**Kick-off: adjustable four-spindle drill head**

Small workshops drill the same four-hole patterns in plates and flanges one hole at a time on a bench press. We want a head that drills all four in one stroke and can be reset to another pattern. We plan 400 a year.

**It must fit** a press with a 50 mm quill and a Morse 2 spindle (ISO 296) standing up to 25 mm out of it. The socket's slot takes a 6.3 mm tang ending 75 mm above the spindle's nose. The press supplies feed and depth stop.

**Targets**
- Hole circles from 50 to 115 mm, and rectangles such as 100 x 50 mm.
- Ordinary right-hand drills, 1 to 5.5 mm, at the press's speed within 10%.
- 1,500 to 3,000 rpm from a 500 W motor, so 3.2 N m at the spindle. One drill may stall and take it all.
- 600 N of thrust on each drill, for 3,000 hours.
- Settings locked with an ordinary spanner. Once locked, each must stand 10 N m in any sense in which it adjusts, and locking and feed must not move a drill's tip by more than 0.2 mm.
- Nothing further than 95 mm from the spindle's axis, because of the column.
- No more than 125 mm from the spindle's nose to the chuck jaws.
- At most 6.5 kg, which the quill's spring must lift.
- Chips and cutting fluid fly about; keep them out of the drive.

**Cost:** 350 euros at the works, with tooling paid back in the first two years.

**Shop:** we turn, mill, grind, cut gears, press and assemble. Regular suppliers offer castings in several metals, forgings, mouldings, sheet work, springs, heat treatment, plating, painting and catalogue parts.

---

## What the press and the drills impose

The motor gives 500 W / (2π x 25 rev/s) = 3.2 N m at 1,500 rpm. Normally four drills share it, but I size every gear and key for one stalled drill taking it all. Thrust is 4 x 600 = 2,400 N into the quill. The product's data list 3.8 N m and 700 N per drill, which leaves a margin.

The housing must not turn with the spindle, so it clamps to the quill. Only a slim shaft enters the empty Morse socket, where its tang finds the slot. At 11.8 mm it clears the socket's narrow end, and the press's own taper carries no weight.

## Moving four drills without losing the drive

| Layout | At the brief's limits | Verdict |
|---|---|---|
| Universal-joint shafts | Reaching radii of 25 to 57.5 mm at 30° needs 28 mm between joint centres. With about 52 mm for the joints' outer halves and 33 mm of chuck, that is 113 of the 125 mm, before gears and bearings | Too tall |
| Spindles swinging on fixed pivots | One movement gives one arc. With pivots on a 44 mm radius and a 22 mm arm, the corner of a 100 x 50 rectangle lies 2.1 mm off it | Misses rectangles |
| Pivots that also slide round the centre | The same corner needs 3.1° of slide | Chosen |

Each spindle sits in a turret, 22 mm from its pivot, and the pivot slides on a 44 mm radius. Hole circles run from 2 x (44 − 22) = 44 mm to 2 x (44 + 22) = 132 mm.

A central gear drives a wheel on each pivot, and a pinion on the same sleeve drives the spindle. Sliding rolls the wheel round the central gear and swinging rolls the spindle gear round the pinion, so neither centre distance changes. Two outside meshes restore the press's direction; a single mesh would need left-hand drills. Module 1 gives 44:44 and 22:22 teeth, hence 1:1.

The slots allow 20° each way. Two turrets touch with their pivots 46.5 mm apart, so the 45.5 mm wheels above them stay 1 mm clear. That is 63.8° round the centre. A rectangle slides neighbours by equal and opposite angles, so they touch at (90 − 63.8) / 2 = 13.1°, and longer slots would add no rectangle.

## One nut to lock two movements

A pivot bolt, pressed into the turret, passes through the floor and a curved slot in the cover to an M8 nut. Tightening it pulls the turret against the floor and a washer against the cover, so one nut locks slide and swing. The guide bush stops 1 mm below the cover's top and takes none of the force.

At 5 N m the nut pulls about 3.3 kN. The thread sees 3,300 / 36.6 mm² = 90 MPa. With friction of 0.12 on two faces, the slide holds 2 x 0.12 x 3,300 = 790 N, or 35 N m about the centre. The swing has a shorter friction radius and is the weaker.

A spring washer under the nut follows when it is slackened and keeps the turret up against the floor.

## Thrust in a 21 mm bore

A ball bearing of this size has a static rating near 1 kN and should carry about a quarter of that as steady thrust, which is too little. A needle thrust bearing rated 7.8 kN fits the same bore. Its life is (7,800 / 600)^(10/3), about 5,000 million turns, against the 540 million of 3,000 hours at 3,000 rpm.

Two sealed ball bearings, 26 mm apart, guide the spindle. A wave washer preloads the upper one and the needles.

## Keeping chips out of a floor full of windows

The pinion sleeves need curved windows in the floor. Four thin shutters lap over each other in a track under it, each dragged along by its sleeve. The rim is 160 mm across, so it covers the turret's gear pocket, which reaches 78.5 mm from the axis.

The cover has slots too, and beside each 19 mm lock washer 23 mm of slot would stand open. Four more shutters close them from below. Each lies on its guide bush's flange and turns with the bush round the cover's central pad. With the bush at one end of its slot, the other end is 47° away, and the shutter covers 56°.

These shutters set the slots' length. Their horns reach 67° each way, so neighbours, at most 130° apart, always lap, and opposite ones, at least 140° apart, never meet. With slots of 25° no length would do both.

## Where weight is worth spending

Iron is about 2.4 times as stiff as aluminium (170 against 70 GPa). The body and cover hold the drills square, so they are ductile iron. The turrets are short and thick and can be aluminium: four in iron would add 4 x 38 cm³ x 4.4 g/cm³ = 0.67 kg and use up nearly all the slack in mass.

The cost aim settles the tooling. Sand patterns suit 400 bodies and covers. The turret repeats 1,600 times a year and can carry a metal die. Chucks are bought.

| Piece | Material | Process and what it asks |
|---|---|---|
| Body, cover, collar | ductile iron | sand cast, machined, painted; draft, stock on machined faces |
| Turret | aluminium A356-T6 | gravity die cast, bored from both ends; draft from the top face |
| Input shaft | 42CrMo4 | turned, milled, hardened, ground; a relief at the shoulder |
| Gears, idler pinion | 16MnCr5 | turned, hobbed, case-hardened, ground; room for the hob to run out |
| Spindle, pivot bolt | 16MnCr5 | turned, case-hardened, ground; the bolt's threads stay soft |
| Guide bush, lock washer | 42CrMo4 | turned from bar sold at 30 HRC, no later hardening |
| Shutters of floor and cover | spring steel, 0.4 mm | laser cut; flat |
| Nameplate | aluminium 5052 | laser cut, rolled to the drum |

**Bought:** 0.6 to 6.5 mm keyed chucks on B10 tapers, ball and needle bearings, keys, circlips, shims, spring and wave washers, screws, nuts, rivets and grease nipples.

## Building it from both sides

1. Lower the four wheels through the body's mouth and push them outward under its flange.
2. Set the input shaft, with its gear and bearings, between them.
3. Stick the floor's shutters in their track with grease.
4. Build each turret on the bench: bolt, bearings, spindle. Seat the chuck with the spindle's bare top on an anvil, so no bearing takes the blow. Then add spindle gear, circlip, pinion and needles.
5. Offer each turret from below, its sleeve passing up through shutter, floor and wheel. Key the wheel from above.
6. Add guide bushes, the cover's shutters, cover, washers and nuts, then collar, nipples and nameplate.
7. Fit the drills.

The wheel and pinion must be separate pieces, since neither passes the window.

## Check against the brief

| Target | Verdict |
|---|---|
| 50 mm quill, spindle 25 mm out, 6.3 mm tang | Met: the quill's end then lies 2.5 mm below the collar, so the whole collar grips over it; the tang ends 75 mm above the nose |
| Circles 50 to 115 mm; 100 x 50 mm | Met: 44 to 132 mm; rectangle reached with 3.1° of slide |
| Right-hand drills, press speed | Met: 1:1 |
| Drills 1 to 5.5 mm | Met: 0.6 to 6.5 mm |
| 3.2 N m on one drill | Gears, keys and spindle met: pinion teeth about 114 MPa, against some 430 for case-hardened roots; spindle at its keyway 52 MPa, or 156 with a notch factor of 3, against some 300 in torsional fatigue; spindle key about 230 MPa in bearing, against a yield above 400. The chuck's taper and grip are to be tested |
| 3,000 rpm | To be tested: the wheels' pitch line runs at 6.9 m/s in grease |
| 600 N per drill | Met: the needles carry 7.8 kN; the quill clamp needs 2,400 / (0.12 x 2π) = 3.2 kN from an M8 screw, which gives about 17 kN in class 8.8 |
| 3,000 hours | Thrust bearings met. Upper ball bearings met even with one drill taking all the torque: about 410 N on a 3.3 kN rating gives 520 million turns, against 270 million at 1,500 rpm. Gear wear to be tested |
| 10 N m when locked | Missed at some settings: the slide holds 35 N m, the swing an estimated 8.6 to 11 |
| Tip within 0.2 mm | To be tested; estimate 0.08 to 0.16 mm at 5 N m on the nut |
| 95 mm from the axis | Met: 82.8 mm, at the grease nipples |
| 125 mm nose to jaws | Met: 111 mm |
| 6.5 kg | Met: 5.8 kg |
| Chips and fluid | Below: shutters, to be tested. Above: shutters cover the slots at every setting; whether fluid creeps past them is to be tested |
| 350 euros, tooling payback | Open, not costed: castings, machining, bought parts and assembly must be priced before release, and the tooling spread over 800 heads |

**Trade-offs, and what must change before release**
- A stalled drill loads the swing with 2 x 3.2 = 6.4 N m, which the lock should hold by that estimate. Reaching 10 N m everywhere takes about 6 N m on the nut, but more torque also moves the tip more, by up to 0.16 x 6/5 = 0.19 mm. An ordinary spanner can't hit so narrow a window, so floor and cover must be stiffened. Whether the 0.7 kg left under the mass limit is enough for that must still be worked out, and the model doesn't have the stiffer floor and cover yet. Close patterns should be checked after locking.
- Backlash is 0.10 mm as designed. Play in bush and needles can shift the upper mesh to between 0.05 and 0.15 mm, before machining error.
- Shutters don't hold oil, so the drive runs in stiff grease. Fluid can stand on the cover's shutters and creep through their laps or over their edges, so they must be tested for leaks.
- The nuts sit partly under the collar. An open spanner reaches them for setting, but the collar comes off before they do.

design.py (build123d, millimetres) builds the pieces and their assembly, and ends with product, the parts list, where each made piece names the folder of its shop programs. Its other words: bodies: what moves as one, the first standing still; joins: how the copies of a body hold; joints: a tree, each at 0 in the pose drawn; stops: copies that meet at the end of a range; couples: gears, screws, belts and cables; followers: pushed along until they touch; order: each copy with the way it comes from, and how far; show: about six seconds of the product at work; stands: false if it is held, hung or bolted down; mounted: what a wall, door or bench holds; pushed: stays until it is moved on; part_of: the larger machine; yearly: how many are made in a year; spec: the ratings, loads, sizes and flows of such a product.

FILE: design.py
"""Adjustable four-spindle drill head for a bench drill press."""
from math import acos, asin, cos, degrees, radians, sin, tan

from build123d import *


# Layout. Heights are counted from the underside of the body.
spindles = 4
pivot_r, spindle_offset = 44, 22  # hole circles from 44 to 132
first_slot, travel = 45, 20  # degrees to the middle of the first slot, and along it each way
settings = [(-4.5, 64), (-2, 57), (1.5, 66), (-1.5, 67)]  # each turret as set: degrees along its slot, degrees swung from outward
front, tang_angle = -90, -25

# Gears of 44:44 and 22:22 teeth, so the drills turn as the press does
module, pressure_angle, thinning, face, wheel_face = 1, 20, 0.05, 8, 6
wheel_teeth, pinion_teeth = pivot_r // module, spindle_offset // module
wheel_d, pinion_d = module * (wheel_teeth + 1.5), module * (pinion_teeth + 2)  # short tips keep two idler wheels 1 apart when their turrets touch
wheel_z, hub_round, shim_t, thin_shim_t = 13.5, 0.8, 1, 0.5
wheel_top = wheel_z + wheel_face

# Bought bearings: bore, outside, width. The ball bearings are sealed on both sides
top_bearing, foot_bearing = (12, 21, 5), (10, 22, 6)
upper_bearing, lower_bearing = (8, 22, 7), (12, 21, 5)
gear_needles, thrust_needles, race_t = (10, 13, 16), (8, 21, 2), 1

# Fits and edges
tight, slip, grip, play = 0.01, 0.01, 0.04, 0.05
edge, cast_round = 0.5, 2
relief_w, relief_depth = 1.1, 0.2  # grinding relief at shoulders
centre_d, centre_depth = 2.3, 2  # centre holes for grinding
pitches = {5: 0.8, 6: 1, 8: 1.25}

# Body
drum_d, body_h, draft = 146, 26, 1
rim_d, rim_h, rim_round = 160, 5, 2
rib_count, rib_w, rib_top = 4, 7, 24
floor_t, room_d, room_top, mouth_d = 13, 137, 20.5, 121  # the wheels run under the flange that takes the screws
window_w, entry_w, entry_angle = 17, 20.5, 5  # each idler pinion comes up through the wide middle of its window
track_w, track_depth = 24.6, 1  # the shutters' track in the underside
foot_z, foot_relief_d = 4, 18
screw_count, screw_r, screw_d, screw_l = 6, 65.5, 5, 10
badge_z = 16.5  # height of nameplate and nipples
badge_r = drum_d / 2 + (body_h - badge_z) * tan(radians(draft))
nipple_angles, nipple_d, nipple_l, nipple_tap = (front - 57, front + 57), 6, 5, 7.5

# Nameplate
plate_l, plate_h, plate_t, plate_end_r = 44, 16, 0.5, 3  # length to the points before they are rounded
rivet_d, rivet_l, rivet_hole, rivet_angles = 2, 5, 2.2, (-13.5, 13.5)

# Cover and collar
cover_top, slot_w = 37, 11
spigot_d, spigot_z, pad_d = mouth_d - play, 24, 58  # spigot and mouth are turned to H7/g6
top_z = wheel_top + shim_t  # the top bearing lies in a pad under the neck, where its outer ring slides
top_seat_z, shaft_hole, bore_z = top_z + top_bearing[2] + 0.3, 18, 27
screw_hole, counterbore_d, counterbore_depth = 5.5, 9.5, 6
neck_d, seat_d, neck_top, slit_w, slit_z = 64, 62, 77.5, 2, 47
quill_d = 50  # H7, for the 50 mm quill of a bench drill press whose Morse 2 spindle stands out of it by 27 or less
collar_d, collar_z, collar_h, lug_w, lug_y, lug_r = 83, 55.5, 22.5, 52, 52, 4
clamp_d, clamp_l, clamp_y, clamp_seat, clamp_hole, clamp_bore = 8, 35, 41, 16, 9, 14
grub_d, grub_l, grub_angles = 5, 8, (front - 47, front + 47)

# Input shaft and central gear. The shaft goes up the spindle's empty socket, and the socket's own tang slot drives it.
tang_t, tang_reach = 6.3, 75  # Morse 2 tang, ISO 296: its thickness, and its end above the spindle's nose
nose_z = bore_z + 1
shaft_d, shaft_top, tang_l = 11.8, nose_z + tang_reach, 13
gear_bore, hub_d, hub_z = top_bearing[0] + tight + slip, 20, foot_z + foot_bearing[2] + thin_shim_t
input_key, input_key_depth, input_keyway = (4, 8), 2.5, 7.8  # DIN 6885
input_key_z = wheel_top - input_key[1] / 2

# Turret
pot_d, pot_h, pot_draft = 46.5, 26, 2
boss_d, boss_h, boss_draft = 29.5, 44, 2
pocket_d, pocket_depth, head_seat_d = 25, 12, 16
ledge_t, ledge_hole, ledge_relief_d = 3, 9, 17  # the ledge carries the upper bearing and backs the thrust race
upper_z = -pocket_depth - upper_bearing[2]
thrust_z = upper_z - ledge_t
collar_top = thrust_z - race_t - thrust_needles[2]
duct_d, duct_x = 4, spindle_offset / 2  # leads grease from under the mesh down to the thrust needles
head_z = 1 - pot_h

# Idler. Its wheel is keyed on the pinion's sleeve, between a collar and the guide bush's flange
waist_d, waist_round, idler_bore, pinion_face, pinion_z = 16, 1, gear_needles[1], 9, shim_t - pocket_depth
idler_seat_d, idler_collar_d, idler_collar_h, idler_hub_d, idler_top, idler_float = 18, 19.5, 1.2, 26, 21.5, 0.3
idler_recess_d, idler_seat_z = idler_collar_d + 1, wheel_z + idler_collar_h
idler_key, idler_key_depth, idler_keyway = (2, 6), 1.2, 10  # a DIN 6885 key, small to suit the hollow sleeve
idler_key_z = idler_top - idler_key[1] / 2

# Turret lock. The nut's whole force, 3.3 kN at 5 N m, draws the turret against the floor and the washer against the cover.
bolt_d, bolt_top, head_d, head_h = 8, 50, 15, 8
pivot_d, pivot_seat_d, thread_z = gear_needles[0], gear_needles[0] + 2 * tight, 37
feed_d, feed_z = 1.5, (pinion_z + idler_top) / 2  # grease from a nipple in the bolt's head comes out between the needle cages
washer_d, washer_hole, washer_t = 19, 8.4, 3
spring_washer = (8.1, 14.8, 2)  # DIN 127, 4 high when free: under a slack nut it keeps the turret on the floor, and so the shutters in their track
nut_z, nut_h, slack_turn = cover_top + washer_t + spring_washer[2], 6.8, 270  # the nut is slackened by so many degrees for setting
bush_d, bush_bore, bush_flange_d, bush_flange_t = slot_w - 0.06, bolt_d + 0.03, 22, 1  # it only guides, and stays clear of cover and washer
bush_z, bush_top = idler_top + idler_float, cover_top - 1

# Shutters close the windows. They lap over each other in the track, each dragged by its idler while the turret still covers its slot
shutter_t, shutter_w, shutter_slot_w, shutter_slot_angle = 0.4, track_w - 0.6, idler_collar_d + 0.8, 6
fork_angle, horn_round = 64.5, 1  # the forked ends clear the next idler, and their horns never leave the next shutter
# The cover's shutters close its slots. They lie on the guide bushes' flanges, turn with the bushes, and are guided by the cover's pad
cover_shutter_w, cover_fork_angle, cover_shutter_hole = 2 * (pivot_r - 0.3) - pad_d, 67, slot_w + 0.2

# Spindle
chuck_z = -50
taper_d, taper_l, taper_over, taper_rate = 10.094, 14.5, 3.5, 0.04988  # B10 chuck taper, ISO 239
taper_tip, taper_root = chuck_z - taper_l, chuck_z + taper_over
thrust_collar_d, thrust_collar_t, shank_d, shoulder_z = 20.5, 3, 14.5, lower_bearing[2] - boss_h  # the thrust needles run on the collar
spindle_seat_d, spindle_top, clip_groove_d, clip_groove_w = upper_bearing[0], -0.8, 7.6, 0.9  # groove to DIN 471
spindle_key, spindle_key_depth, spindle_keyway = (2, 6), 1.2, 5  # DIN 6885
wave_gap = 0.7  # a wave washer under the gear preloads upper bearing and thrust needles
spindle_gear_z = wave_gap - pocket_depth
spindle_key_z, clip_z = spindle_gear_z + face / 2, spindle_gear_z + face

# Chuck and drill, measured down from the chuck's back
chuck_d, knurl_d, knurl_from, knurl_to, knurl_rows, sleeve_l, sleeve_teeth = 27.5, 28.3, 5, 11, 4, 18.5, 24
nose_d, chuck_l, jaws_l, key_hole_d, key_hole_at = 20.5, 30, 33, 4.2, 22.5
drill_d, drill_l, flute_l, drill_out = 3, 61, 33, 44  # DIN 338
tip_z = chuck_z - jaws_l - drill_out

UP = (Align.CENTER, Align.CENTER, Align.MIN)
DOWN = (Align.CENTER, Align.CENTER, Align.MAX)


def polar(r, angle):
    return r * cos(radians(angle)), r * sin(radians(angle))


def radial(r, angle, z):
    """The place on a round wall whose z axis points outward."""
    return Rot(Z=angle) * Pos(r, 0, z) * Rot(Y=90)


def taper_at(z):
    return taper_d + (z - chuck_z) * taper_rate


def half_section(*corners):
    """The section of a round piece, from corners (diameter, height) or (diameter, height, chamfer)."""
    with BuildSketch(Plane.XZ) as section:
        with BuildLine():
            Polyline([(d / 2, z) for d, z, *_ in corners], close=True)
        make_face()
        for d, z, size in [c for c in corners if len(c) == 3]:
            chamfer(section.vertices().sort_by_distance((d / 2, z))[0], size)
    return section.sketch


def groove(d, z, width=relief_w, depth=relief_depth):
    """The section of a groove in diameter d, from z upward."""
    return half_section((d - 2 * depth, z), (d + 1, z), (d + 1, z + width), (d - 2 * depth, z + width))


def gear_outline(teeth, tip_d, z):
    """Involute teeth with round roots, one tooth on +x."""
    pitch_r = module * teeth / 2
    base_r = pitch_r * cos(radians(pressure_angle))
    radii = [max(base_r, pitch_r - 0.8 * module), pitch_r, tip_d / 2]
    involute = [degrees(tan(acos(base_r / r)) - acos(base_r / r)) for r in radii]
    flank = [(r, 90 / teeth - degrees(thinning / 2 / pitch_r) + involute[1] - i) for r, i in zip(radii, involute)]
    (foot_r, foot), (tip_r, tip), step = flank[0], flank[-1], 360 / teeth
    with BuildSketch(Plane.XY.offset(z)) as outline:
        with BuildLine():
            for a in [k * step for k in range(teeth)]:
                ThreePointArc([polar(r, a - half) for r, half in flank])
                ThreePointArc(polar(tip_r, a - tip), polar(tip_r, a), polar(tip_r, a + tip))
                ThreePointArc([polar(r, a + half) for r, half in flank])
                ThreePointArc(polar(foot_r, a + foot), polar(pitch_r - 1.25 * module, a + step / 2), polar(foot_r, a + step - foot))
        make_face()
    return outline.sketch


def curved_slots(width, half_angle=travel, first=first_slot, count=spindles):
    with BuildSketch() as slots:
        for k in range(count):
            SlotArc(Edge.make_circle(pivot_r, start_angle=first - half_angle, end_angle=first + half_angle), width, rotation=k * 360 / count)
    return slots.sketch


def band(width):
    """A ring on the pivots' circle."""
    with BuildSketch() as ring:
        Circle(pivot_r + width / 2)
        Circle(pivot_r - width / 2, mode=Mode.SUBTRACT)
    return ring.sketch


def body_casting(stock=0):
    """Drum, rim and ribs, drafted from the underside; both faces may carry machining stock."""
    taper = 2 * tan(radians(draft))
    with BuildPart() as casting:
        revolve(half_section((0, -stock), (rim_d + stock * taper, -stock), (rim_d - rim_h * taper, rim_h), (drum_d + (body_h - rim_h) * taper, rim_h),
                             (drum_d - stock * taper, body_h + stock), (0, body_h + stock)), Axis.Z)
        inside, outside = casting.edges().filter_by(GeomType.CIRCLE).filter_by_position(Axis.Z, rim_h, rim_h).sort_by(SortBy.RADIUS)
        fillet(inside, 3)
        fillet(outside, rim_round)
        with BuildPart(mode=Mode.PRIVATE) as rib:
            for z, reach, width in ((rim_h - 1, rim_d / 2 - rim_round, rib_w), (rib_top, drum_d / 2 + 0.8, rib_w - 1)):
                with BuildSketch(Plane.XY.offset(z)), Locations((reach, 0)):
                    RectangleRounded(12, width, 1.5, align=(Align.MAX, Align.CENTER))
            loft()
        with PolarLocations(0, rib_count, first_slot):
            add(rib.part)
    return casting.part


def make_body():
    with BuildPart() as body:
        add(body_casting())
        revolve(half_section((0, foot_z - 1), (foot_relief_d, foot_z - 1), (foot_relief_d, foot_z), (foot_bearing[1], foot_z), (foot_bearing[1], floor_t), (room_d, floor_t),
                             (room_d, room_top), (mouth_d, room_top), (mouth_d, body_h), (0, body_h)), Axis.Z, mode=Mode.SUBTRACT)
        extrude(curved_slots(window_w), floor_t, mode=Mode.SUBTRACT)
        extrude(curved_slots(entry_w, entry_angle), floor_t, mode=Mode.SUBTRACT)
        extrude(band(track_w), track_depth, mode=Mode.SUBTRACT)
        with Locations((0, 0, body_h)), PolarLocations(screw_r, screw_count, first_slot):
            Hole(screw_d / 2, body_h - room_top)
        with Locations([radial(badge_r, a, badge_z) for a in nipple_angles]):
            Hole(nipple_d / 2, nipple_tap)
        with Locations([radial(badge_r, front + a, badge_z) for a in rivet_angles]):
            Hole(rivet_d / 2, rivet_l + 1)
    return body.part


def make_cover():
    with BuildPart() as cover:
        revolve(half_section((top_bearing[1], top_z, edge), (pad_d, top_z, edge), (pad_d, spigot_z), (spigot_d, spigot_z, edge), (spigot_d, body_h), (drum_d, body_h),
                             (drum_d, cover_top, edge), (neck_d, cover_top), (neck_d, collar_z), (seat_d - play, collar_z), (seat_d - play, neck_top, edge),
                             (quill_d, neck_top, edge), (quill_d, bore_z), (shaft_hole, bore_z), (shaft_hole, top_seat_z), (top_bearing[1], top_seat_z)), Axis.Z)
        extrude(curved_slots(slot_w), cover_top, mode=Mode.SUBTRACT)
        with Locations((0, 0, cover_top)), PolarLocations(screw_r, screw_count, first_slot):
            CounterBoreHole(screw_hole / 2, counterbore_d / 2, counterbore_depth, cover_top - body_h)
        with Locations((0, 0, slit_z)):
            Box(slit_w, 2 * neck_d, neck_top, align=UP, mode=Mode.SUBTRACT)
    return cover.part


def shutter_blank(width, end):
    """A shutter with forked ends, before the hole for its idler or bush."""
    with BuildSketch() as flat:
        add(band(width))
        Polygon((0, 0), polar(rim_d, -end), polar(rim_d, end), align=None, mode=Mode.INTERSECT)
        with Locations(polar(pivot_r, -end), polar(pivot_r, end)):
            Circle(window_w / 2, mode=Mode.SUBTRACT)
        fillet(flat.vertices().filter_by(lambda v: abs(v.Y) > 1), horn_round)
    return flat.sketch


def shutter_outline():
    with BuildSketch() as flat:
        add(shutter_blank(shutter_w, fork_angle))
        add(curved_slots(shutter_slot_w, shutter_slot_angle, 0, 1), mode=Mode.SUBTRACT)
    return flat.sketch


def make_shutter():
    with BuildPart() as shutter:
        extrude(shutter_outline(), shutter_t, dir=(0, 0, 1))
    return shutter.part


def cover_shutter_outline():
    with BuildSketch() as flat:
        add(shutter_blank(cover_shutter_w, cover_fork_angle))
        with Locations((pivot_r, 0)):
            Circle(cover_shutter_hole / 2, mode=Mode.SUBTRACT)
    return flat.sketch


def make_cover_shutter():
    with BuildPart() as shutter:
        extrude(cover_shutter_outline(), shutter_t, dir=(0, 0, 1))
    return shutter.part


def collar_casting(stock=0):
    """Ring and lug, drafted from the underside, which may carry machining stock."""
    with BuildPart() as casting:
        with BuildSketch(Plane.XY.offset(-stock)) as plan:
            grown = stock * tan(radians(draft))
            Circle(collar_d / 2 + grown)
            Rectangle(lug_w + 2 * grown, lug_y + grown, align=(Align.CENTER, Align.MIN))
            fillet(plan.vertices().filter_by(lambda v: v.Y > 1), lug_r)
        extrude(amount=collar_h + stock, taper=draft)
        fillet(casting.edges().group_by(Axis.Z)[-1], cast_round)
    return casting.part


def make_collar():
    with BuildPart() as collar:
        add(collar_casting())
        Hole(seat_d / 2)
        Box(slit_w, lug_y, collar_h, align=(Align.CENTER, Align.MIN, Align.MIN), mode=Mode.SUBTRACT)
        for d, start in ((clamp_d, -lug_w / 2), (clamp_hole, 0), (clamp_bore, clamp_seat)):
            with BuildSketch(Plane.YZ.offset(start)), Locations((clamp_y, collar_h / 2)):
                Circle(d / 2)
            extrude(amount=lug_w, mode=Mode.SUBTRACT)
        with Locations([radial(collar_d / 2, a, collar_h / 2) for a in grub_angles]):
            Hole(grub_d / 2, collar_d / 4)
    return collar.part


def turret_casting(stock=0):
    """Pot and spindle boss, drafted from the top; top and boss end may carry machining stock."""
    pot_slope, boss_slope = tan(radians(pot_draft)), tan(radians(boss_draft))
    with BuildPart() as casting:
        with Locations((0, 0, stock)):
            Cone(pot_d / 2 - pot_h * pot_slope, pot_d / 2 + stock * pot_slope, pot_h + stock, align=DOWN)
        fillet(casting.edges().sort_by(Axis.Z)[0], cast_round)
        with Locations(Pos(spindle_offset, 0, stock)):
            Cone(boss_d / 2 - (boss_h + stock) * boss_slope, boss_d / 2 + stock * boss_slope, boss_h + 2 * stock, align=DOWN)
        fillet(casting.edges().filter_by(lambda e: e.center().Y > 5 and e.bounding_box().size.Z > 5), cast_round)
    return casting.part


def make_turret():
    with BuildPart() as turret:
        add(turret_casting())
        chamfer(turret.faces().sort_by(Axis.Z)[-1].edges(), edge)
        with Locations((0, 0), (spindle_offset, 0)):
            Hole(pocket_d / 2, pocket_depth)
        with Locations(Pos(0, 0, -pot_h) * Rot(X=180)):
            CounterBoreHole(pivot_d / 2, head_seat_d / 2, pot_h + head_z)
        with Locations((spindle_offset, 0)):
            CounterBoreHole(ledge_relief_d / 2, (upper_bearing[1] - tight) / 2, -upper_z, edge - upper_z)
        with Locations(Pos(spindle_offset, 0, -boss_h) * Rot(X=180)):
            CounterBoreHole(ledge_hole / 2, (lower_bearing[1] - tight) / 2, boss_h + thrust_z)
        with Locations((duct_x, 0)):
            Hole(duct_d / 2, -collar_top)
    return turret.part


def make_input_shaft():
    with BuildPart() as shaft:
        foot_d, seat = foot_bearing[0] + tight, top_bearing[0] + tight
        revolve(half_section((0, foot_z + centre_depth), (centre_d, foot_z), (foot_d, foot_z, edge), (foot_d, hub_z), (seat, hub_z), (seat, top_seat_z), (shaft_d, top_seat_z + 1),
                             (shaft_d, shaft_top, edge), (0, shaft_top)), Axis.Z)
        revolve(groove(foot_d, hub_z - relief_w), Axis.Z, mode=Mode.SUBTRACT)
        with Locations([(0, side * (tang_t + shaft_d) / 2, shaft_top) for side in (-1, 1)]):
            Box(shaft_d, shaft_d, tang_l, align=DOWN, mode=Mode.SUBTRACT)
        with Locations((top_bearing[0] / 2 - input_key_depth, 0, input_key_z)):
            add(make_key(*input_key), mode=Mode.SUBTRACT)
    return shaft.part


def keyed_wheel(bore, hub, length, key_w, keyway):
    with BuildPart() as wheel:
        revolve(half_section((0, 0), (hub + 4, 0), (hub + 4, wheel_face), (hub, wheel_face), (hub, length, edge), (0, length)), Axis.Z)
        fillet(wheel.edges().filter_by_position(Axis.Z, wheel_face, wheel_face).sort_by(SortBy.LENGTH)[0], hub_round)
        extrude(gear_outline(wheel_teeth, wheel_d, 0), wheel_face, dir=(0, 0, 1))
        with BuildSketch():
            Circle(bore / 2)
            Rectangle(keyway, key_w, align=(Align.MIN, Align.CENTER))
        extrude(amount=length, mode=Mode.SUBTRACT)
    return wheel.part


def make_central_gear():
    return keyed_wheel(gear_bore, hub_d, wheel_top - hub_z, input_key[0], input_keyway)


def make_idler_wheel():
    with BuildPart() as wheel:
        add(keyed_wheel(idler_seat_d, idler_hub_d, idler_top - wheel_z, idler_key[0], idler_keyway))
        Hole(idler_recess_d / 2, idler_collar_h)
    return wheel.part


def make_idler_pinion():
    """A sleeve that carries the idler wheel; its bore is the needles' raceway, and its waist passes through the floor."""
    with BuildPart() as pinion:
        seat = idler_seat_d - slip
        revolve(half_section((0, pinion_z), (waist_d, pinion_z), (waist_d, wheel_z), (idler_collar_d, wheel_z), (idler_collar_d, idler_seat_z),
                             (seat, idler_seat_z), (seat, idler_top, edge), (0, idler_top)), Axis.Z)
        revolve(groove(seat, idler_seat_z), Axis.Z, mode=Mode.SUBTRACT)
        extrude(gear_outline(pinion_teeth, pinion_d, pinion_z), pinion_face, dir=(0, 0, 1))
        fillet(pinion.edges().filter_by(lambda e: e.is_closed and abs(e.radius - waist_d / 2) < 0.001), waist_round)
        Hole(idler_bore / 2)
        with Locations((idler_seat_d / 2 - idler_key_depth, 0, idler_top)):
            add(make_key(idler_key[0], 2 * idler_key[1]), mode=Mode.SUBTRACT)
    return pinion.part


def make_spindle_gear():
    with BuildPart() as gear:
        with BuildSketch():
            add(gear_outline(pinion_teeth, pinion_d, 0))
            Circle(spindle_seat_d / 2, mode=Mode.SUBTRACT)
            Rectangle(spindle_keyway, spindle_key[0], align=(Align.MIN, Align.CENTER), mode=Mode.SUBTRACT)
        extrude(amount=face, dir=(0, 0, 1))
    return gear.part


def make_spindle():
    with BuildPart() as spindle:
        journal, seat, collar_foot = lower_bearing[0] + tight, spindle_seat_d - slip, collar_top - thrust_collar_t
        revolve(half_section((0, taper_tip + centre_depth), (centre_d, taper_tip), (taper_at(taper_tip), taper_tip, edge), (taper_at(taper_root), taper_root),
                             (journal, taper_root, 0.3), (journal, shoulder_z), (shank_d, shoulder_z), (shank_d, collar_foot), (thrust_collar_d, collar_foot),
                             (thrust_collar_d, collar_top), (seat, collar_top), (seat, spindle_top, 0.3), (centre_d, spindle_top), (0, spindle_top - centre_depth)), Axis.Z)
        fillet(spindle.edges().filter_by(GeomType.CIRCLE).filter_by_position(Axis.Z, collar_foot, collar_foot).sort_by(SortBy.RADIUS)[0], edge)
        for d, z in ((journal, shoulder_z - relief_w), (seat, collar_top)):
            revolve(groove(d, z), Axis.Z, mode=Mode.SUBTRACT)
        revolve(groove(seat, clip_z, clip_groove_w, (seat - clip_groove_d) / 2), Axis.Z, mode=Mode.SUBTRACT)
        with Locations((spindle_seat_d / 2 - spindle_key_depth, 0, spindle_key_z)):
            add(make_key(*spindle_key), mode=Mode.SUBTRACT)
    return spindle.part

def make_pivot_bolt():
    """Pressed into the turret; the idler's needles run on its shank, which is drilled for their grease."""
    with BuildPart() as bolt:
        foot, journal, neck, core = head_z - head_h, pivot_d - slip, bolt_d - slip, nipple_d - pitches[nipple_d]
        revolve(half_section((0, feed_z + 0.3 * core), (core, feed_z), (core, foot + nipple_tap), (nipple_d, foot + nipple_tap), (nipple_d, foot), (head_d, foot, 1), (head_d, head_z),
                             (pivot_seat_d, head_z), (pivot_seat_d, -pocket_depth), (journal, -pocket_depth), (journal, bush_z, 0.3), (neck, bush_z), (neck, bush_top),
                             (bolt_d, bush_top), (bolt_d, bolt_top, 0.8), (0, bolt_top)), Axis.Z)
        revolve(groove(pivot_seat_d, head_z), Axis.Z, mode=Mode.SUBTRACT)
        with Locations(radial(pivot_d / 2, 0, feed_z)):
            Hole(feed_d / 2, pivot_d / 2)
    return bolt.part


def make_guide_bush():
    with BuildPart() as bush:
        revolve(half_section((bush_bore, bush_z), (bush_flange_d, bush_z), (bush_flange_d, bush_z + bush_flange_t), (bush_d, bush_z + bush_flange_t),
                             (bush_d, bush_top, edge), (bush_bore, bush_top)), Axis.Z)
    return bush.part


def make_lock_washer():
    with BuildPart() as washer:
        revolve(half_section((washer_hole, 0), (washer_d, 0), (washer_d, washer_t, edge), (washer_hole, washer_t)), Axis.Z)
    return washer.part


def plate_outline():
    """The nameplate in the flat: two arcs that meet in round ends."""
    with BuildSketch() as flat:
        with BuildLine():
            ThreePointArc((-plate_l / 2, 0), (0, -plate_h / 2), (plate_l / 2, 0))
            ThreePointArc((plate_l / 2, 0), (0, plate_h / 2), (-plate_l / 2, 0))
        make_face()
        fillet(flat.vertices(), plate_end_r)
    return flat.sketch


def make_nameplate():
    with BuildPart() as plate:
        extrude(Plane.YZ * plate_outline(), badge_r + 2, dir=(1, 0, 0))
        Cylinder(badge_r + plate_t, 2 * plate_h, rotation=(0, 0, 180), mode=Mode.INTERSECT)
        Cylinder(badge_r, 2 * plate_h, rotation=(0, 0, 180), mode=Mode.SUBTRACT)
        with Locations([radial(badge_r, a, 0) for a in rivet_angles]):
            Hole(rivet_hole / 2, 2)
    return plate.part

# Bought parts, by their outer sizes, without single balls, needles, waves or jaw threads

def make_ring(bore, outside, width):
    with BuildPart() as ring:
        Cylinder(outside / 2, width, align=UP)
        Hole(bore / 2)
    return ring.part


def make_needle_cage(bore, outside, width):
    return make_ring(bore + 0.01, outside - 0.02, width)


def ball_track(bore, outside, width, gap=0):
    """The section of the ring that the balls fill."""
    with BuildSketch(Plane.XZ) as track, Locations(((bore + outside) / 4, width / 2)):
        Circle(0.14 * (outside - bore) + gap)
    return track.sketch


def make_inner_ring(bore, outside, width):
    with BuildPart() as ring:
        add(make_ring(bore, bore + 0.32 * (outside - bore), width))
        revolve(ball_track(bore, outside, width, 0.02), Axis.Z, mode=Mode.SUBTRACT)
    return ring.part


def make_outer_ring(bore, outside, width):
    """With its balls and its two seals, which lie below the faces."""
    inner, lip = bore + 0.32 * (outside - bore) + 0.1, outside - 0.25 * (outside - bore)
    with BuildPart() as ring:
        revolve(half_section((inner, 0.3), (lip, 0.3), (lip, 0), (outside, 0), (outside, width), (lip, width), (lip, width - 0.3), (inner, width - 0.3)), Axis.Z)
        revolve(ball_track(bore, outside, width), Axis.Z)
    return ring.part


def make_key(width, length):
    with BuildPart() as key:
        with BuildSketch(Plane.YZ):
            SlotOverall(length, width, rotation=90)
        extrude(amount=width)
    return key.part


def make_circlip():
    with BuildPart() as clip:
        with BuildSketch():
            Circle(5.2)
            with Locations((5.3, 1.9), (5.3, -1.9)):
                Circle(1.4)
                Circle(0.6, mode=Mode.SUBTRACT)
            Circle(clip_groove_d / 2, mode=Mode.SUBTRACT)
            Rectangle(8, 1.2, align=(Align.MIN, Align.CENTER), mode=Mode.SUBTRACT)
        extrude(amount=0.8)
    return clip.part


def make_spring_washer():
    """Pressed flat."""
    with BuildPart() as washer:
        add(make_ring(*spring_washer))
        Box(spring_washer[1], 0.8, spring_washer[2], align=(Align.MIN, Align.CENTER, Align.MIN), mode=Mode.SUBTRACT)
    return washer.part


def make_socket_screw(d, length, head, socket):
    """Without a head, it is a set screw."""
    with BuildPart() as screw:
        revolve(half_section((0, -length), (d, -length, 0.6), (d, 0), (0, 0)), Axis.Z)
        if head:
            revolve(half_section((0, 0), (head, 0), (head, d, d / 10), (0, d)), Axis.Z)
        with BuildSketch(Plane.XY.offset(d if head else 0)):
            RegularPolygon(socket / 2, 6, major_radius=False)
        extrude(amount=-0.55 * d, mode=Mode.SUBTRACT)
    return screw.part


def make_nut(across=13, height=nut_h):
    with BuildPart() as nut:
        with BuildSketch():
            RegularPolygon(across / 2, 6, major_radius=False)
        extrude(amount=height)
        revolve(half_section((bolt_d, 0), (across, 0), (across + 2.8, 0.8), (across + 2.8, height - 0.8), (across, height), (bolt_d, height)), Axis.Z, mode=Mode.INTERSECT)
    return nut.part


def make_nipple():
    with BuildPart() as nipple:
        with BuildSketch():
            RegularPolygon(3.5, 6, major_radius=False)
        extrude(amount=3)
        revolve(half_section((0, -nipple_l), (nipple_d, -nipple_l, edge), (nipple_d, 3.5), (4.8, 4.5), (4.8, 5.5), (6.5, 6.5), (6.5, 7.5), (4.2, 9.5), (0, 9.5)), Axis.Z)
        Hole(1)
    return nipple.part


def make_funnel_nipple():
    with BuildPart() as nipple:
        with BuildSketch():
            RegularPolygon(3.5, 6, major_radius=False)
        extrude(amount=3)
        revolve(half_section((0, -nipple_l), (nipple_d, -nipple_l, edge), (nipple_d, 0), (0, 0)), Axis.Z)
        with Locations((0, 0, 3)):
            CounterSinkHole(1, 2.5, counter_sink_angle=120)
    return nipple.part


def make_rivet():
    with BuildPart() as rivet:
        Cylinder(1.9, 1.3, align=UP)
        fillet(rivet.edges().sort_by(Axis.Z)[-1], 1.2)
        Cylinder((rivet_d + 0.04) / 2, rivet_l, align=DOWN)
    return rivet.part


def make_chuck_body():
    """With its jaws shut on the drill; the socket is a B10 taper."""
    with BuildPart() as chuck:
        floor, shank_end = -taper_l - 1, drill_l - drill_out - jaws_l
        revolve(half_section((taper_d - grip, 0), (nose_d, 0, 0.3), (nose_d, 3.5 - chuck_l), (15, -chuck_l), (drill_d - grip, -chuck_l), (drill_d - grip, shank_end),
                             (0, shank_end), (0, floor), (taper_at(chuck_z + floor) - grip, floor)), Axis.Z)
        with BuildPart(mode=Mode.PRIVATE) as jaws:
            revolve(half_section((drill_d - grip, -chuck_l), (9, -chuck_l), (6, -jaws_l), (drill_d - grip, -jaws_l)), Axis.Z, 80)
        with PolarLocations(0, 3, 20):
            add(jaws.part)
        with Locations([radial(nose_d / 2, a, -key_hole_at) for a in (0, 120, 240)]):
            Hole(key_hole_d / 2, 5)
    return chuck.part


def make_chuck_sleeve():
    with BuildPart() as sleeve:
        bore = nose_d + 0.1
        revolve(half_section((bore, -0.8), (chuck_d - 3, -0.8), (chuck_d - 3, 0), (chuck_d, 0, 0.7), (chuck_d, 2.5 - sleeve_l), (bore + 1.5, -sleeve_l), (bore, -sleeve_l)), Axis.Z)
        row_h = (knurl_to - knurl_from) / knurl_rows
        for row in range(knurl_rows):
            with BuildSketch(Plane.XY.offset(row * row_h - knurl_to)):
                Polygon([polar(knurl_d / 2 - 0.3 * ((k + row) % 2), 5 * k) for k in range(72)], align=None)
                Circle(bore / 2, mode=Mode.SUBTRACT)
            extrude(amount=row_h)
        with Locations((0, 0, -sleeve_l)), PolarLocations(chuck_d / 2, sleeve_teeth):
            Box(chuck_d - bore - 0.6, 1.4, 3.8, align=UP, mode=Mode.SUBTRACT)
    return sleeve.part


def make_drill():
    with BuildPart() as drill:
        with BuildSketch() as web:
            Circle(drill_d / 2)
            with PolarLocations(0.42 * drill_d, 2):
                Circle(0.32 * drill_d, mode=Mode.SUBTRACT)
        add(Solid.extrude_linear_with_rotation(web.face(), (0, 0, 0), (0, 0, flute_l), 20 * flute_l))
        with Locations((0, 0, flute_l)):
            Cylinder(drill_d / 2, drill_l - flute_l, align=UP)
        revolve(half_section((0, 0), (0, -1), (2 * drill_d, -1), (2 * drill_d, 0.6 * drill_d)), Axis.Z, mode=Mode.SUBTRACT)
    return drill.part


def mesh(driver, toward, teeth):
    """The angle of a gear that meshes with an equal one, seen from it in the direction toward."""
    return 2 * toward - driver + 180 + 180 / teeth


head = Pos(Z=-tip_z)
azimuths = [first_slot + k * 360 / spindles + along for k, (along, _) in enumerate(settings)]
headings = [azimuth + swing for azimuth, (_, swing) in zip(azimuths, settings)]
idler_angles = [mesh(tang_angle, azimuth, wheel_teeth) for azimuth in azimuths]
spindle_angles = [mesh(angle, heading, pinion_teeth) for angle, heading in zip(idler_angles, headings)]
pivots = [head * Pos(polar(pivot_r, azimuth)) for azimuth in azimuths]
axes = [pivot * Pos(polar(spindle_offset, heading)) for pivot, heading in zip(pivots, headings)]

if __name__ == "__main__":
    drive = head * Rot(Z=tang_angle)
    idlers = [pivot * Rot(Z=angle) for pivot, angle in zip(pivots, idler_angles)]
    turning = [axis * Rot(Z=angle) for axis, angle in zip(axes, spindle_angles)]
    chucks = [axis * Pos(Z=chuck_z) * Rot(Z=front + 5) for axis in axes]
    collar = head * Pos(Z=collar_z)
    badge = head * Rot(Z=front) * Pos(badge_r, 0, badge_z) * Rot(Y=-draft) * Pos(X=-badge_r)
    turret, bolt, bush, washer, nut = make_turret(), make_pivot_bolt(), make_guide_bush(), make_lock_washer(), make_nut()
    wheel, pinion = make_idler_wheel(), make_idler_pinion()
    spindle, spindle_gear, key, circlip = make_spindle(), make_spindle_gear(), make_key(*spindle_key), make_circlip()
    chuck, sleeve, drill, nipple, rivet = make_chuck_body(), make_chuck_sleeve(), make_drill(), make_nipple(), make_rivet()
    screw, grub = make_socket_screw(screw_d, screw_l, 8.5, 4), make_socket_screw(grub_d, grub_l, 0, 2.5)
    shutter, cover_shutter, cage, funnel = make_shutter(), make_cover_shutter(), make_needle_cage(*gear_needles), make_funnel_nipple()
    assembly = Compound(children=[
        head * make_body(),  # Body-1
        head * make_cover(),  # Cover-1
        *[head * Pos(Z=cover_top - counterbore_depth) * place * screw for place in PolarLocations(screw_r, screw_count, first_slot)],  # Cover screw
        collar * make_collar(),  # Collar-1
        collar * Pos(clamp_seat, clamp_y, collar_h / 2) * Rot(Y=90) * make_socket_screw(clamp_d, clamp_l, 13, 6),  # Clamp screw-1
        *[collar * radial((seat_d - play) / 2 + grub_l, a, collar_h / 2) * grub for a in grub_angles],  # Set screw
        badge * make_nameplate(),  # Nameplate-1
        *[head * radial(badge_r + plate_t + 0.03, front + a, badge_z) * rivet for a in rivet_angles],  # Drive rivet
        *[head * radial(badge_r + 0.1, a, badge_z) * nipple for a in nipple_angles],  # Grease nipple
        drive * make_input_shaft(),  # Input shaft-1
        drive * Pos(Z=wheel_top) * Rot(X=180) * make_central_gear(),  # Central gear-1
        drive * Pos(top_bearing[0] / 2 - input_key_depth, 0, input_key_z) * make_key(*input_key),  # Input key-1
        head * Pos(Z=top_z) * make_inner_ring(*top_bearing),  # Top bearing inner ring-1
        head * Pos(Z=top_z) * make_outer_ring(*top_bearing),  # Top bearing outer ring-1
        head * Pos(Z=foot_z) * make_inner_ring(*foot_bearing),  # Foot bearing inner ring-1
        head * Pos(Z=foot_z) * make_outer_ring(*foot_bearing),  # Foot bearing outer ring-1
        head * Pos(Z=hub_z - thin_shim_t) * make_ring(10.05, 16, thin_shim_t),  # Input shim-1
        head * Pos(Z=wheel_top) * make_ring(12.05, 18, shim_t),  # Gear shim-1
        *[head * Rot(Z=azimuth) * Pos(Z=k % 2 * shutter_t) * shutter for k, azimuth in enumerate(azimuths)],  # Shutter
        *[pivot * Rot(Z=heading) * turret for pivot, heading in zip(pivots, headings)],  # Turret
        *[pivot * bolt for pivot in pivots],  # Pivot bolt
        *[pivot * Pos(Z=head_z - head_h) * Rot(X=180) * funnel for pivot in pivots],  # Pivot nipple
        *[pivot * bush for pivot in pivots],  # Guide bush
        *[head * Rot(Z=azimuth) * Pos(Z=bush_z + bush_flange_t + k % 2 * shutter_t) * cover_shutter for k, azimuth in enumerate(azimuths)],  # Cover shutter
        *[pivot * Pos(Z=cover_top) * washer for pivot in pivots],  # Lock washer
        *[pivot * Pos(Z=cover_top + washer_t) * make_spring_washer() for pivot in pivots],  # Spring washer
        *[pivot * Pos(Z=nut_z) * nut for pivot in pivots],  # Lock nut
        *[pivot * Pos(Z=-pocket_depth) * make_ring(10.05, 16, shim_t) for pivot in pivots],  # Pivot shim
        *[place * Pos(Z=wheel_z) * wheel for place in idlers],  # Idler wheel
        *[place * pinion for place in idlers],  # Idler pinion
        *[place * Pos(idler_seat_d / 2 - idler_key_depth, 0, idler_key_z) * make_key(*idler_key) for place in idlers],  # Idler key
        *[pivot * Pos(Z=pinion_z) * cage for pivot in pivots],  # Pinion needle bearing
        *[pivot * Pos(Z=pinion_z + gear_needles[2]) * cage for pivot in pivots],  # Wheel needle bearing
        *[place * spindle for place in turning],  # Spindle
        *[place * Pos(Z=spindle_gear_z) * spindle_gear for place in turning],  # Spindle gear
        *[place * Pos(spindle_seat_d / 2 - spindle_key_depth, 0, spindle_key_z) * key for place in turning],  # Spindle key
        *[place * Pos(Z=clip_z) * circlip for place in turning],  # Circlip
        *[axis * Pos(Z=-pocket_depth) * make_ring(8.4, 16, 0.5) for axis in axes],  # Wave washer
        *[axis * Pos(Z=upper_z) * make_inner_ring(*upper_bearing) for axis in axes],  # Upper bearing inner ring
        *[axis * Pos(Z=upper_z) * make_outer_ring(*upper_bearing) for axis in axes],  # Upper bearing outer ring
        *[axis * Pos(Z=thrust_z - race_t) * make_ring(thrust_needles[0] + 0.05, thrust_needles[1] - 0.1, race_t) for axis in axes],  # Thrust bearing race
        *[axis * Pos(Z=collar_top) * make_ring(thrust_needles[0] + 0.05, thrust_needles[1] - 0.2, thrust_needles[2]) for axis in axes],  # Thrust needle cage
        *[axis * Pos(Z=-boss_h) * make_inner_ring(*lower_bearing) for axis in axes],  # Lower bearing inner ring
        *[axis * Pos(Z=-boss_h) * make_outer_ring(*lower_bearing) for axis in axes],  # Lower bearing outer ring
        *[place * chuck for place in chucks],  # Chuck body
        *[place * sleeve for place in chucks],  # Chuck sleeve
        *[axis * Pos(Z=tip_z) * drill for axis in axes],  # Twist drill
    ])

ABOVE, BELOW = [0, 0, 1], [0, 0, -1]
units = range(1, spindles + 1)
closest = 2 * degrees(asin(pot_d / 2 / pivot_r))  # degrees between two pivots when their turrets touch
nut_turn = 360 * (collar_z - nut_z - nut_h) / pitches[bolt_d]  # degrees until a lock nut meets the collar, which comes off before the nuts do


def copies(name, count=spindles):
    return [f"{name}-{n + 1}" for n in range(count)]


def of(n, *names):
    return [f"{name}-{n}" for name in names]


def rings(n, bearing):
    return of(n, f"{bearing} inner ring", f"{bearing} outer ring")


def put(pieces, way, travel):
    return {"put": pieces, "from": way, "travel": travel}


def outward(angle):
    return [*polar(1, angle), 0]


def slide_end(n, way):
    """How far pivot n slides that way, and what meets there: the slot's end or the next turret."""
    other = (n - 1 + way) % spindles
    to_end = travel - way * settings[n - 1][0]
    to_neighbour = way * (azimuths[other] - azimuths[n - 1]) % 360 - closest
    if to_end < to_neighbour:
        return way * to_end, [f"Guide bush-{n}", "Cover-1"]
    return way * round(to_neighbour - 0.05, 1), [f"Turret-{n}", f"Turret-{other + 1}"]


def hinge(name, on, moves, place, **more):
    return {"name": name, "type": "hinge", "on": on, "moves": moves, "at": place.position, "axis": ABOVE, **more}


def unit_joints(n):
    pivot, axis, slack = pivots[n - 1], axes[n - 1], {f"lock {n}": slack_turn}
    return [
        # The slot gives 20 degrees each way; where a range ends sooner, the next turret stands in the way as it is set.
        hinge(f"slide {n}", "frame", f"guide {n}", head, range=[slide_end(n, way)[0] for way in (-1, 1)], after=slack, holds_by=[f"Lock washer-{n}", "Cover-1"]),
        hinge(f"swing {n}", f"guide {n}", f"turret {n}", pivot, after=slack, holds_by=[f"Turret-{n}", "Body-1"]),
        hinge(f"lock {n}", f"turret {n}", f"nut {n}", pivot, type="screw", pitch=pitches[bolt_d], range=[0, nut_turn]),
        hinge(f"shutter {n}", "frame", f"shutter {n}", head),
        # Each idler and each spindle has one bearing axis, and turns by the drive plus its rolling on its mate while a turret is set.
        hinge(f"idler by slide {n}", f"guide {n}", f"idler cages {n}", pivot),
        hinge(f"idler {n}", f"idler cages {n}", f"idler {n}", pivot),
        hinge(f"spindle by swing {n}", f"turret {n}", f"thrust race {n}", axis),
        hinge(f"spindle by slide {n}", f"thrust race {n}", f"thrust cage {n}", axis),
        hinge(f"spindle {n}", f"thrust cage {n}", f"spindle {n}", axis),
    ]


def unit_couples(n):
    upper, lower = [f"Idler wheel-{n}", "Central gear-1"], of(n, "Spindle gear", "Idler pinion")
    return [
        {"follows": f"idler {n}", "drive": "input", "ratio": -1, "between": upper},
        {"follows": f"spindle {n}", "drive": f"idler {n}", "ratio": -1, "between": lower},
        {"follows": f"idler by slide {n}", "drive": f"slide {n}", "ratio": 1, "between": upper, "planet": True},
        {"follows": f"spindle by slide {n}", "drive": f"idler by slide {n}", "ratio": -1, "between": lower, "planet": True},
        {"follows": f"spindle by swing {n}", "drive": f"swing {n}", "ratio": 1, "between": lower, "planet": True},
    ]


def turret_steps(n):
    return [
        {"group": f"spindle {n}", "steps": [
            {"put": of(n, "Spindle")}, put(rings(n, "Lower bearing"), BELOW, 30), put(of(n, "Thrust needle cage"), ABOVE, 30), put(of(n, "Thrust bearing race"), ABOVE, 30)]},
        {"group": f"turret {n}", "steps": [
            {"put": of(n, "Turret")}, put(of(n, "Pivot bolt"), BELOW, 100), put(of(n, "Pivot nipple"), BELOW, 20), put(rings(n, "Upper bearing"), ABOVE, 25),
            put([f"@spindle {n}"], BELOW, 50),
            put(of(n, "Chuck body", "Chuck sleeve"), BELOW, 25),  # seated against an anvil on the spindle's bare top end, so no bearing takes the force
            put(of(n, "Wave washer"), ABOVE, 20), {"put": of(n, "Spindle key"), "path": [[*polar(2, spindle_angles[n - 1]), 0], [0, 0, 15]]},
            put(of(n, "Spindle gear"), ABOVE, 20), put(of(n, "Circlip"), ABOVE, 10),
            *[put(of(n, piece), ABOVE, 65) for piece in ("Pivot shim", "Idler pinion", "Pinion needle bearing", "Wheel needle bearing")]]},
        put([f"@turret {n}"], BELOW, 70), put(of(n, "Idler key"), ABOVE, 35),
    ]


def made(folder, material, finish):
    return {"folder": folder, "material": material, "finish": finish}


def bought(name, grams, finish="steel", material="steel", **more):
    return {"bought": name, "finish": finish, "material": material, "grams": grams, **more}


def moves(joint, value):
    return {f"{joint} {n}": value for n in units}


chuck_name, cage_name = "keyed drill chuck 0.6-6.5 mm, B10 taper", "needle roller and cage K 10 x 13 x 16"
nipple_thread = [{"male": True, "d": nipple_d, "pitch": pitches[nipple_d], "from": [0, 0, 0], "to": [0, 0, -nipple_l]}]
product = {
    "name": "Adjustable four-spindle drill head",
    "yearly": 400,
    "pieces": {
        "Body": made("body", "ductile iron", "silver paint"),
        "Cover": made("cover", "ductile iron", "silver paint"),
        "Collar": made("collar", "ductile iron", "silver paint"),
        "Turret": made("turret", "aluminium A356", "silver paint"),  # the foundry delivers it heat-treated to T6
        "Shutter": made("shutter", "spring steel", "steel"),
        "Cover shutter": made("cover_shutter", "spring steel", "steel"),
        "Input shaft": made("input_shaft", "alloy steel 42CrMo4", "steel"),
        "Central gear": made("central_gear", "case-hardening steel 16MnCr5", "steel"),
        "Idler wheel": made("idler_wheel", "case-hardening steel 16MnCr5", "steel"),
        "Idler pinion": made("idler_pinion", "case-hardening steel 16MnCr5", "steel"),
        "Spindle gear": made("spindle_gear", "case-hardening steel 16MnCr5", "steel"),
        "Spindle": made("spindle", "case-hardening steel 16MnCr5", "steel"),
        "Pivot bolt": made("pivot_bolt", "case-hardening steel 16MnCr5", "steel") | {
            "threads": [{"male": True, "d": bolt_d, "pitch": pitches[bolt_d], "from": [0, 0, bolt_top], "to": [0, 0, thread_z]}]},
        "Guide bush": made("guide_bush", "alloy steel 42CrMo4", "steel"),
        "Lock washer": made("lock_washer", "alloy steel 42CrMo4", "zinc steel"),
        "Nameplate": made("nameplate", "aluminium 5052-H32", "aluminium"),
        "Cover screw": {"bought": f"ISO4762 M{screw_d}x{screw_l}", "finish": "blackened steel"},
        "Clamp screw": {"bought": f"ISO4762 M{clamp_d}x{clamp_l}", "finish": "blackened steel"},
        "Set screw": {"bought": f"ISO4026 M{grub_d}x{grub_l}", "finish": "blackened steel"},
        "Spring washer": bought("spring washer DIN 127 B 8", 1.6, "zinc steel", "spring steel"),
        "Lock nut": {"bought": f"ISO4032 M{bolt_d}", "finish": "zinc steel"},
        **{f"{place} bearing {ring} ring": {"bought": f"BEARING {number}"}
           for place, number in (("Top", 6801), ("Foot", 6900), ("Upper", 608), ("Lower", 6801)) for ring in ("inner", "outer")},
        "Pinion needle bearing": bought(cage_name, 2),
        "Wheel needle bearing": bought(cage_name, 2),
        "Thrust needle cage": bought("needle thrust bearing AXK 0821 8 x 21 x 2, 7.8 kN", 2),
        "Thrust bearing race": bought("thrust washer AS 0821 8 x 21 x 1", 2),
        "Wave washer": {"bought": "DIN137 M8"},
        "Input shim": bought("shim ring DIN 988 10 x 16 x 0.5", 0.5),
        "Gear shim": bought("shim ring DIN 988 12 x 18 x 1", 1),
        "Pivot shim": bought("shim ring DIN 988 10 x 16 x 1", 1),
        "Input key": bought("parallel key DIN 6885 A 4 x 4 x 8", 1),
        "Idler key": bought("parallel key DIN 6885 A 2 x 2 x 6", 0.2),
        "Spindle key": bought("parallel key DIN 6885 A 2 x 2 x 6", 0.2),
        "Circlip": bought("circlip DIN 471 for an 8 mm shaft", 0.2, "blackened steel", "spring steel", flexible=True),
        "Drive rivet": bought("round head grooved drive rivet ISO 8746 2 x 5", 0.2, "zinc steel"),
        "Grease nipple": bought("grease nipple M6, straight, short thread", 3, "brass", "brass", threads=nipple_thread),
        "Pivot nipple": bought("funnel grease nipple DIN 3405 A M6", 2, "zinc steel", threads=nipple_thread),
        "Chuck body": bought(chuck_name, 60),
        "Chuck sleeve": bought(chuck_name, 35),
        "Twist drill": bought("HSS twist drill DIN 338 3 x 61", 3, "blackened steel", prop=True),  # the user's tool, which the chuck only holds
    },
    "bodies": {
        "frame": ["Body-1"],
        "input": of(1, "Input shaft", "Central gear", "Input key", "Input shim", "Gear shim", "Top bearing inner ring", "Foot bearing inner ring"),
        **{f"guide {n}": of(n, "Guide bush", "Cover shutter", "Lock washer", "Spring washer") for n in units},
        **{f"turret {n}": of(n, "Turret", "Pivot bolt", "Pivot nipple", "Pivot shim", "Upper bearing outer ring", "Lower bearing outer ring") for n in units},
        **{f"nut {n}": of(n, "Lock nut") for n in units},
        **{f"shutter {n}": of(n, "Shutter") for n in units},
        **{f"idler cages {n}": of(n, "Pinion needle bearing", "Wheel needle bearing") for n in units},
        **{f"thrust race {n}": of(n, "Thrust bearing race") for n in units},
        **{f"thrust cage {n}": of(n, "Thrust needle cage") for n in units},
        **{f"idler {n}": of(n, "Idler pinion", "Idler wheel", "Idler key") for n in units},
        **{f"spindle {n}": of(n, "Spindle", "Spindle gear", "Spindle key", "Circlip", "Wave washer", "Upper bearing inner ring", "Lower bearing inner ring",
                              "Chuck body", "Chuck sleeve", "Twist drill") for n in units},
    },

    "joins": [
        ["Collar-1", "Cover-1", "clamp"],
        *[[rivet, "Body-1", "press"] for rivet in copies("Drive rivet", 2)],
        *[of(1, piece, "Input shaft") + ["press"] for piece in ("Top bearing inner ring", "Foot bearing inner ring")],
        *[of(n, piece, seat) + [how] for n in units for piece, seat, how in (
            ("Pivot bolt", "Turret", "press"), ("Upper bearing outer ring", "Turret", "press"), ("Lower bearing outer ring", "Turret", "press"),
            ("Lower bearing inner ring", "Spindle", "press"), ("Circlip", "Spindle", "snap"), ("Chuck body", "Spindle", "press"))],
    ],
    "joints": [hinge("input", "frame", "input", head), *[joint for n in units for joint in unit_joints(n)]],
    "stops": [
        *[{"joint": f"slide {n}", "at": slide_end(n, way)[0], "between": slide_end(n, way)[1]} for n in units for way in (-1, 1)],
        *[{"joint": f"lock {n}", "at": nut_turn, "between": [f"Lock nut-{n}", "Collar-1"]} for n in units],
    ],
    "couples": [couple for n in units for couple in unit_couples(n)],
    "followers": [{"joint": f"shutter {n}", "between": of(n, "Shutter", "Idler pinion"), "pushed": True} for n in units],
    "order": [
        {"put": ["Body-1"]},
        *[{"put": of(n, "Idler wheel"), "path": [[*polar(-7, azimuths[n - 1]), 0], [0, 0, 20]]} for n in units],
        {"group": "input", "steps": [
            {"put": ["Input shaft-1"]}, put(["Input shim-1"], BELOW, 15), put(rings(1, "Foot bearing"), BELOW, 15), put(["Input key-1"], outward(tang_angle), 10),
            put(["Central gear-1"], ABOVE, 100), put(["Gear shim-1"], ABOVE, 90), put(rings(1, "Top bearing"), ABOVE, 90)]},
        put(["@input"], ABOVE, 35),
        put(copies("Shutter")[1::2], BELOW, 10), put(copies("Shutter")[::2], BELOW, 10),
        *[step for n in units for step in turret_steps(n)],
        # Grease holds the shutters in their track, and the head stands on its chucks until the nuts are on; cover screws and set screws take thread locker
        put(copies("Guide bush"), ABOVE, 35), put(copies("Cover shutter")[::2], ABOVE, 35), put(copies("Cover shutter")[1::2], ABOVE, 35),
        put(["Cover-1"], ABOVE, 90), put(copies("Cover screw", screw_count), ABOVE, 25),
        put(copies("Lock washer"), ABOVE, 45), put(copies("Spring washer"), ABOVE, 45), put(copies("Lock nut"), ABOVE, 45),
        put(["Collar-1"], ABOVE, 55), put(["Clamp screw-1"], [1, 0, 0], 50),
        *[put([grub], outward(a), 20) for grub, a in zip(copies("Set screw", 2), grub_angles)],
        *[put([nipple], outward(a), 20) for nipple, a in zip(copies("Grease nipple", 2), nipple_angles)],
        put(["Nameplate-1"], outward(front), 20),
        *[put([rivet], outward(front + a), 15) for rivet, a in zip(copies("Drive rivet", 2), rivet_angles)],
        put(copies("Twist drill"), BELOW, 25),
    ],
    "show": [
        {"move": {"input": -540}, "seconds": 1.5, "steady": True},
        {"move": moves("lock", slack_turn), "seconds": 0.4},
        {"move": moves("swing", 100), "seconds": 1},
        {"move": moves("swing", -60) | moves("slide", 15), "seconds": 1.3},
        {"move": moves("lock", 0), "seconds": 0.4},
        {"move": {"input": -1260}, "seconds": 2, "steady": True},
    ],

    # The neck clamps on the press's quill, and the Morse 2 socket of its spindle turns the tang
    "stands": False, "mounted": ["Cover-1"], "part_of": "bench drill press",
    "spec": {
        "size": [rim_d, rim_d, shaft_top - chuck_z + jaws_l],  # tang to jaws, without drills
        "grams": 5800,
        "flows": [{"of": "grease", "in": (pivot * Pos(Z=head_z - head_h)).position, "out": (pivot * Pos(pivot_d / 2 - 1, 0, feed_z)).position, "bore": feed_d} for pivot in pivots],
        "loads": [{"joint": "input", "newton_metres": 3.8}, *[{"on": chuck, "newtons": 700, "way": ABOVE} for chuck in copies("Chuck body")]],
    },
}
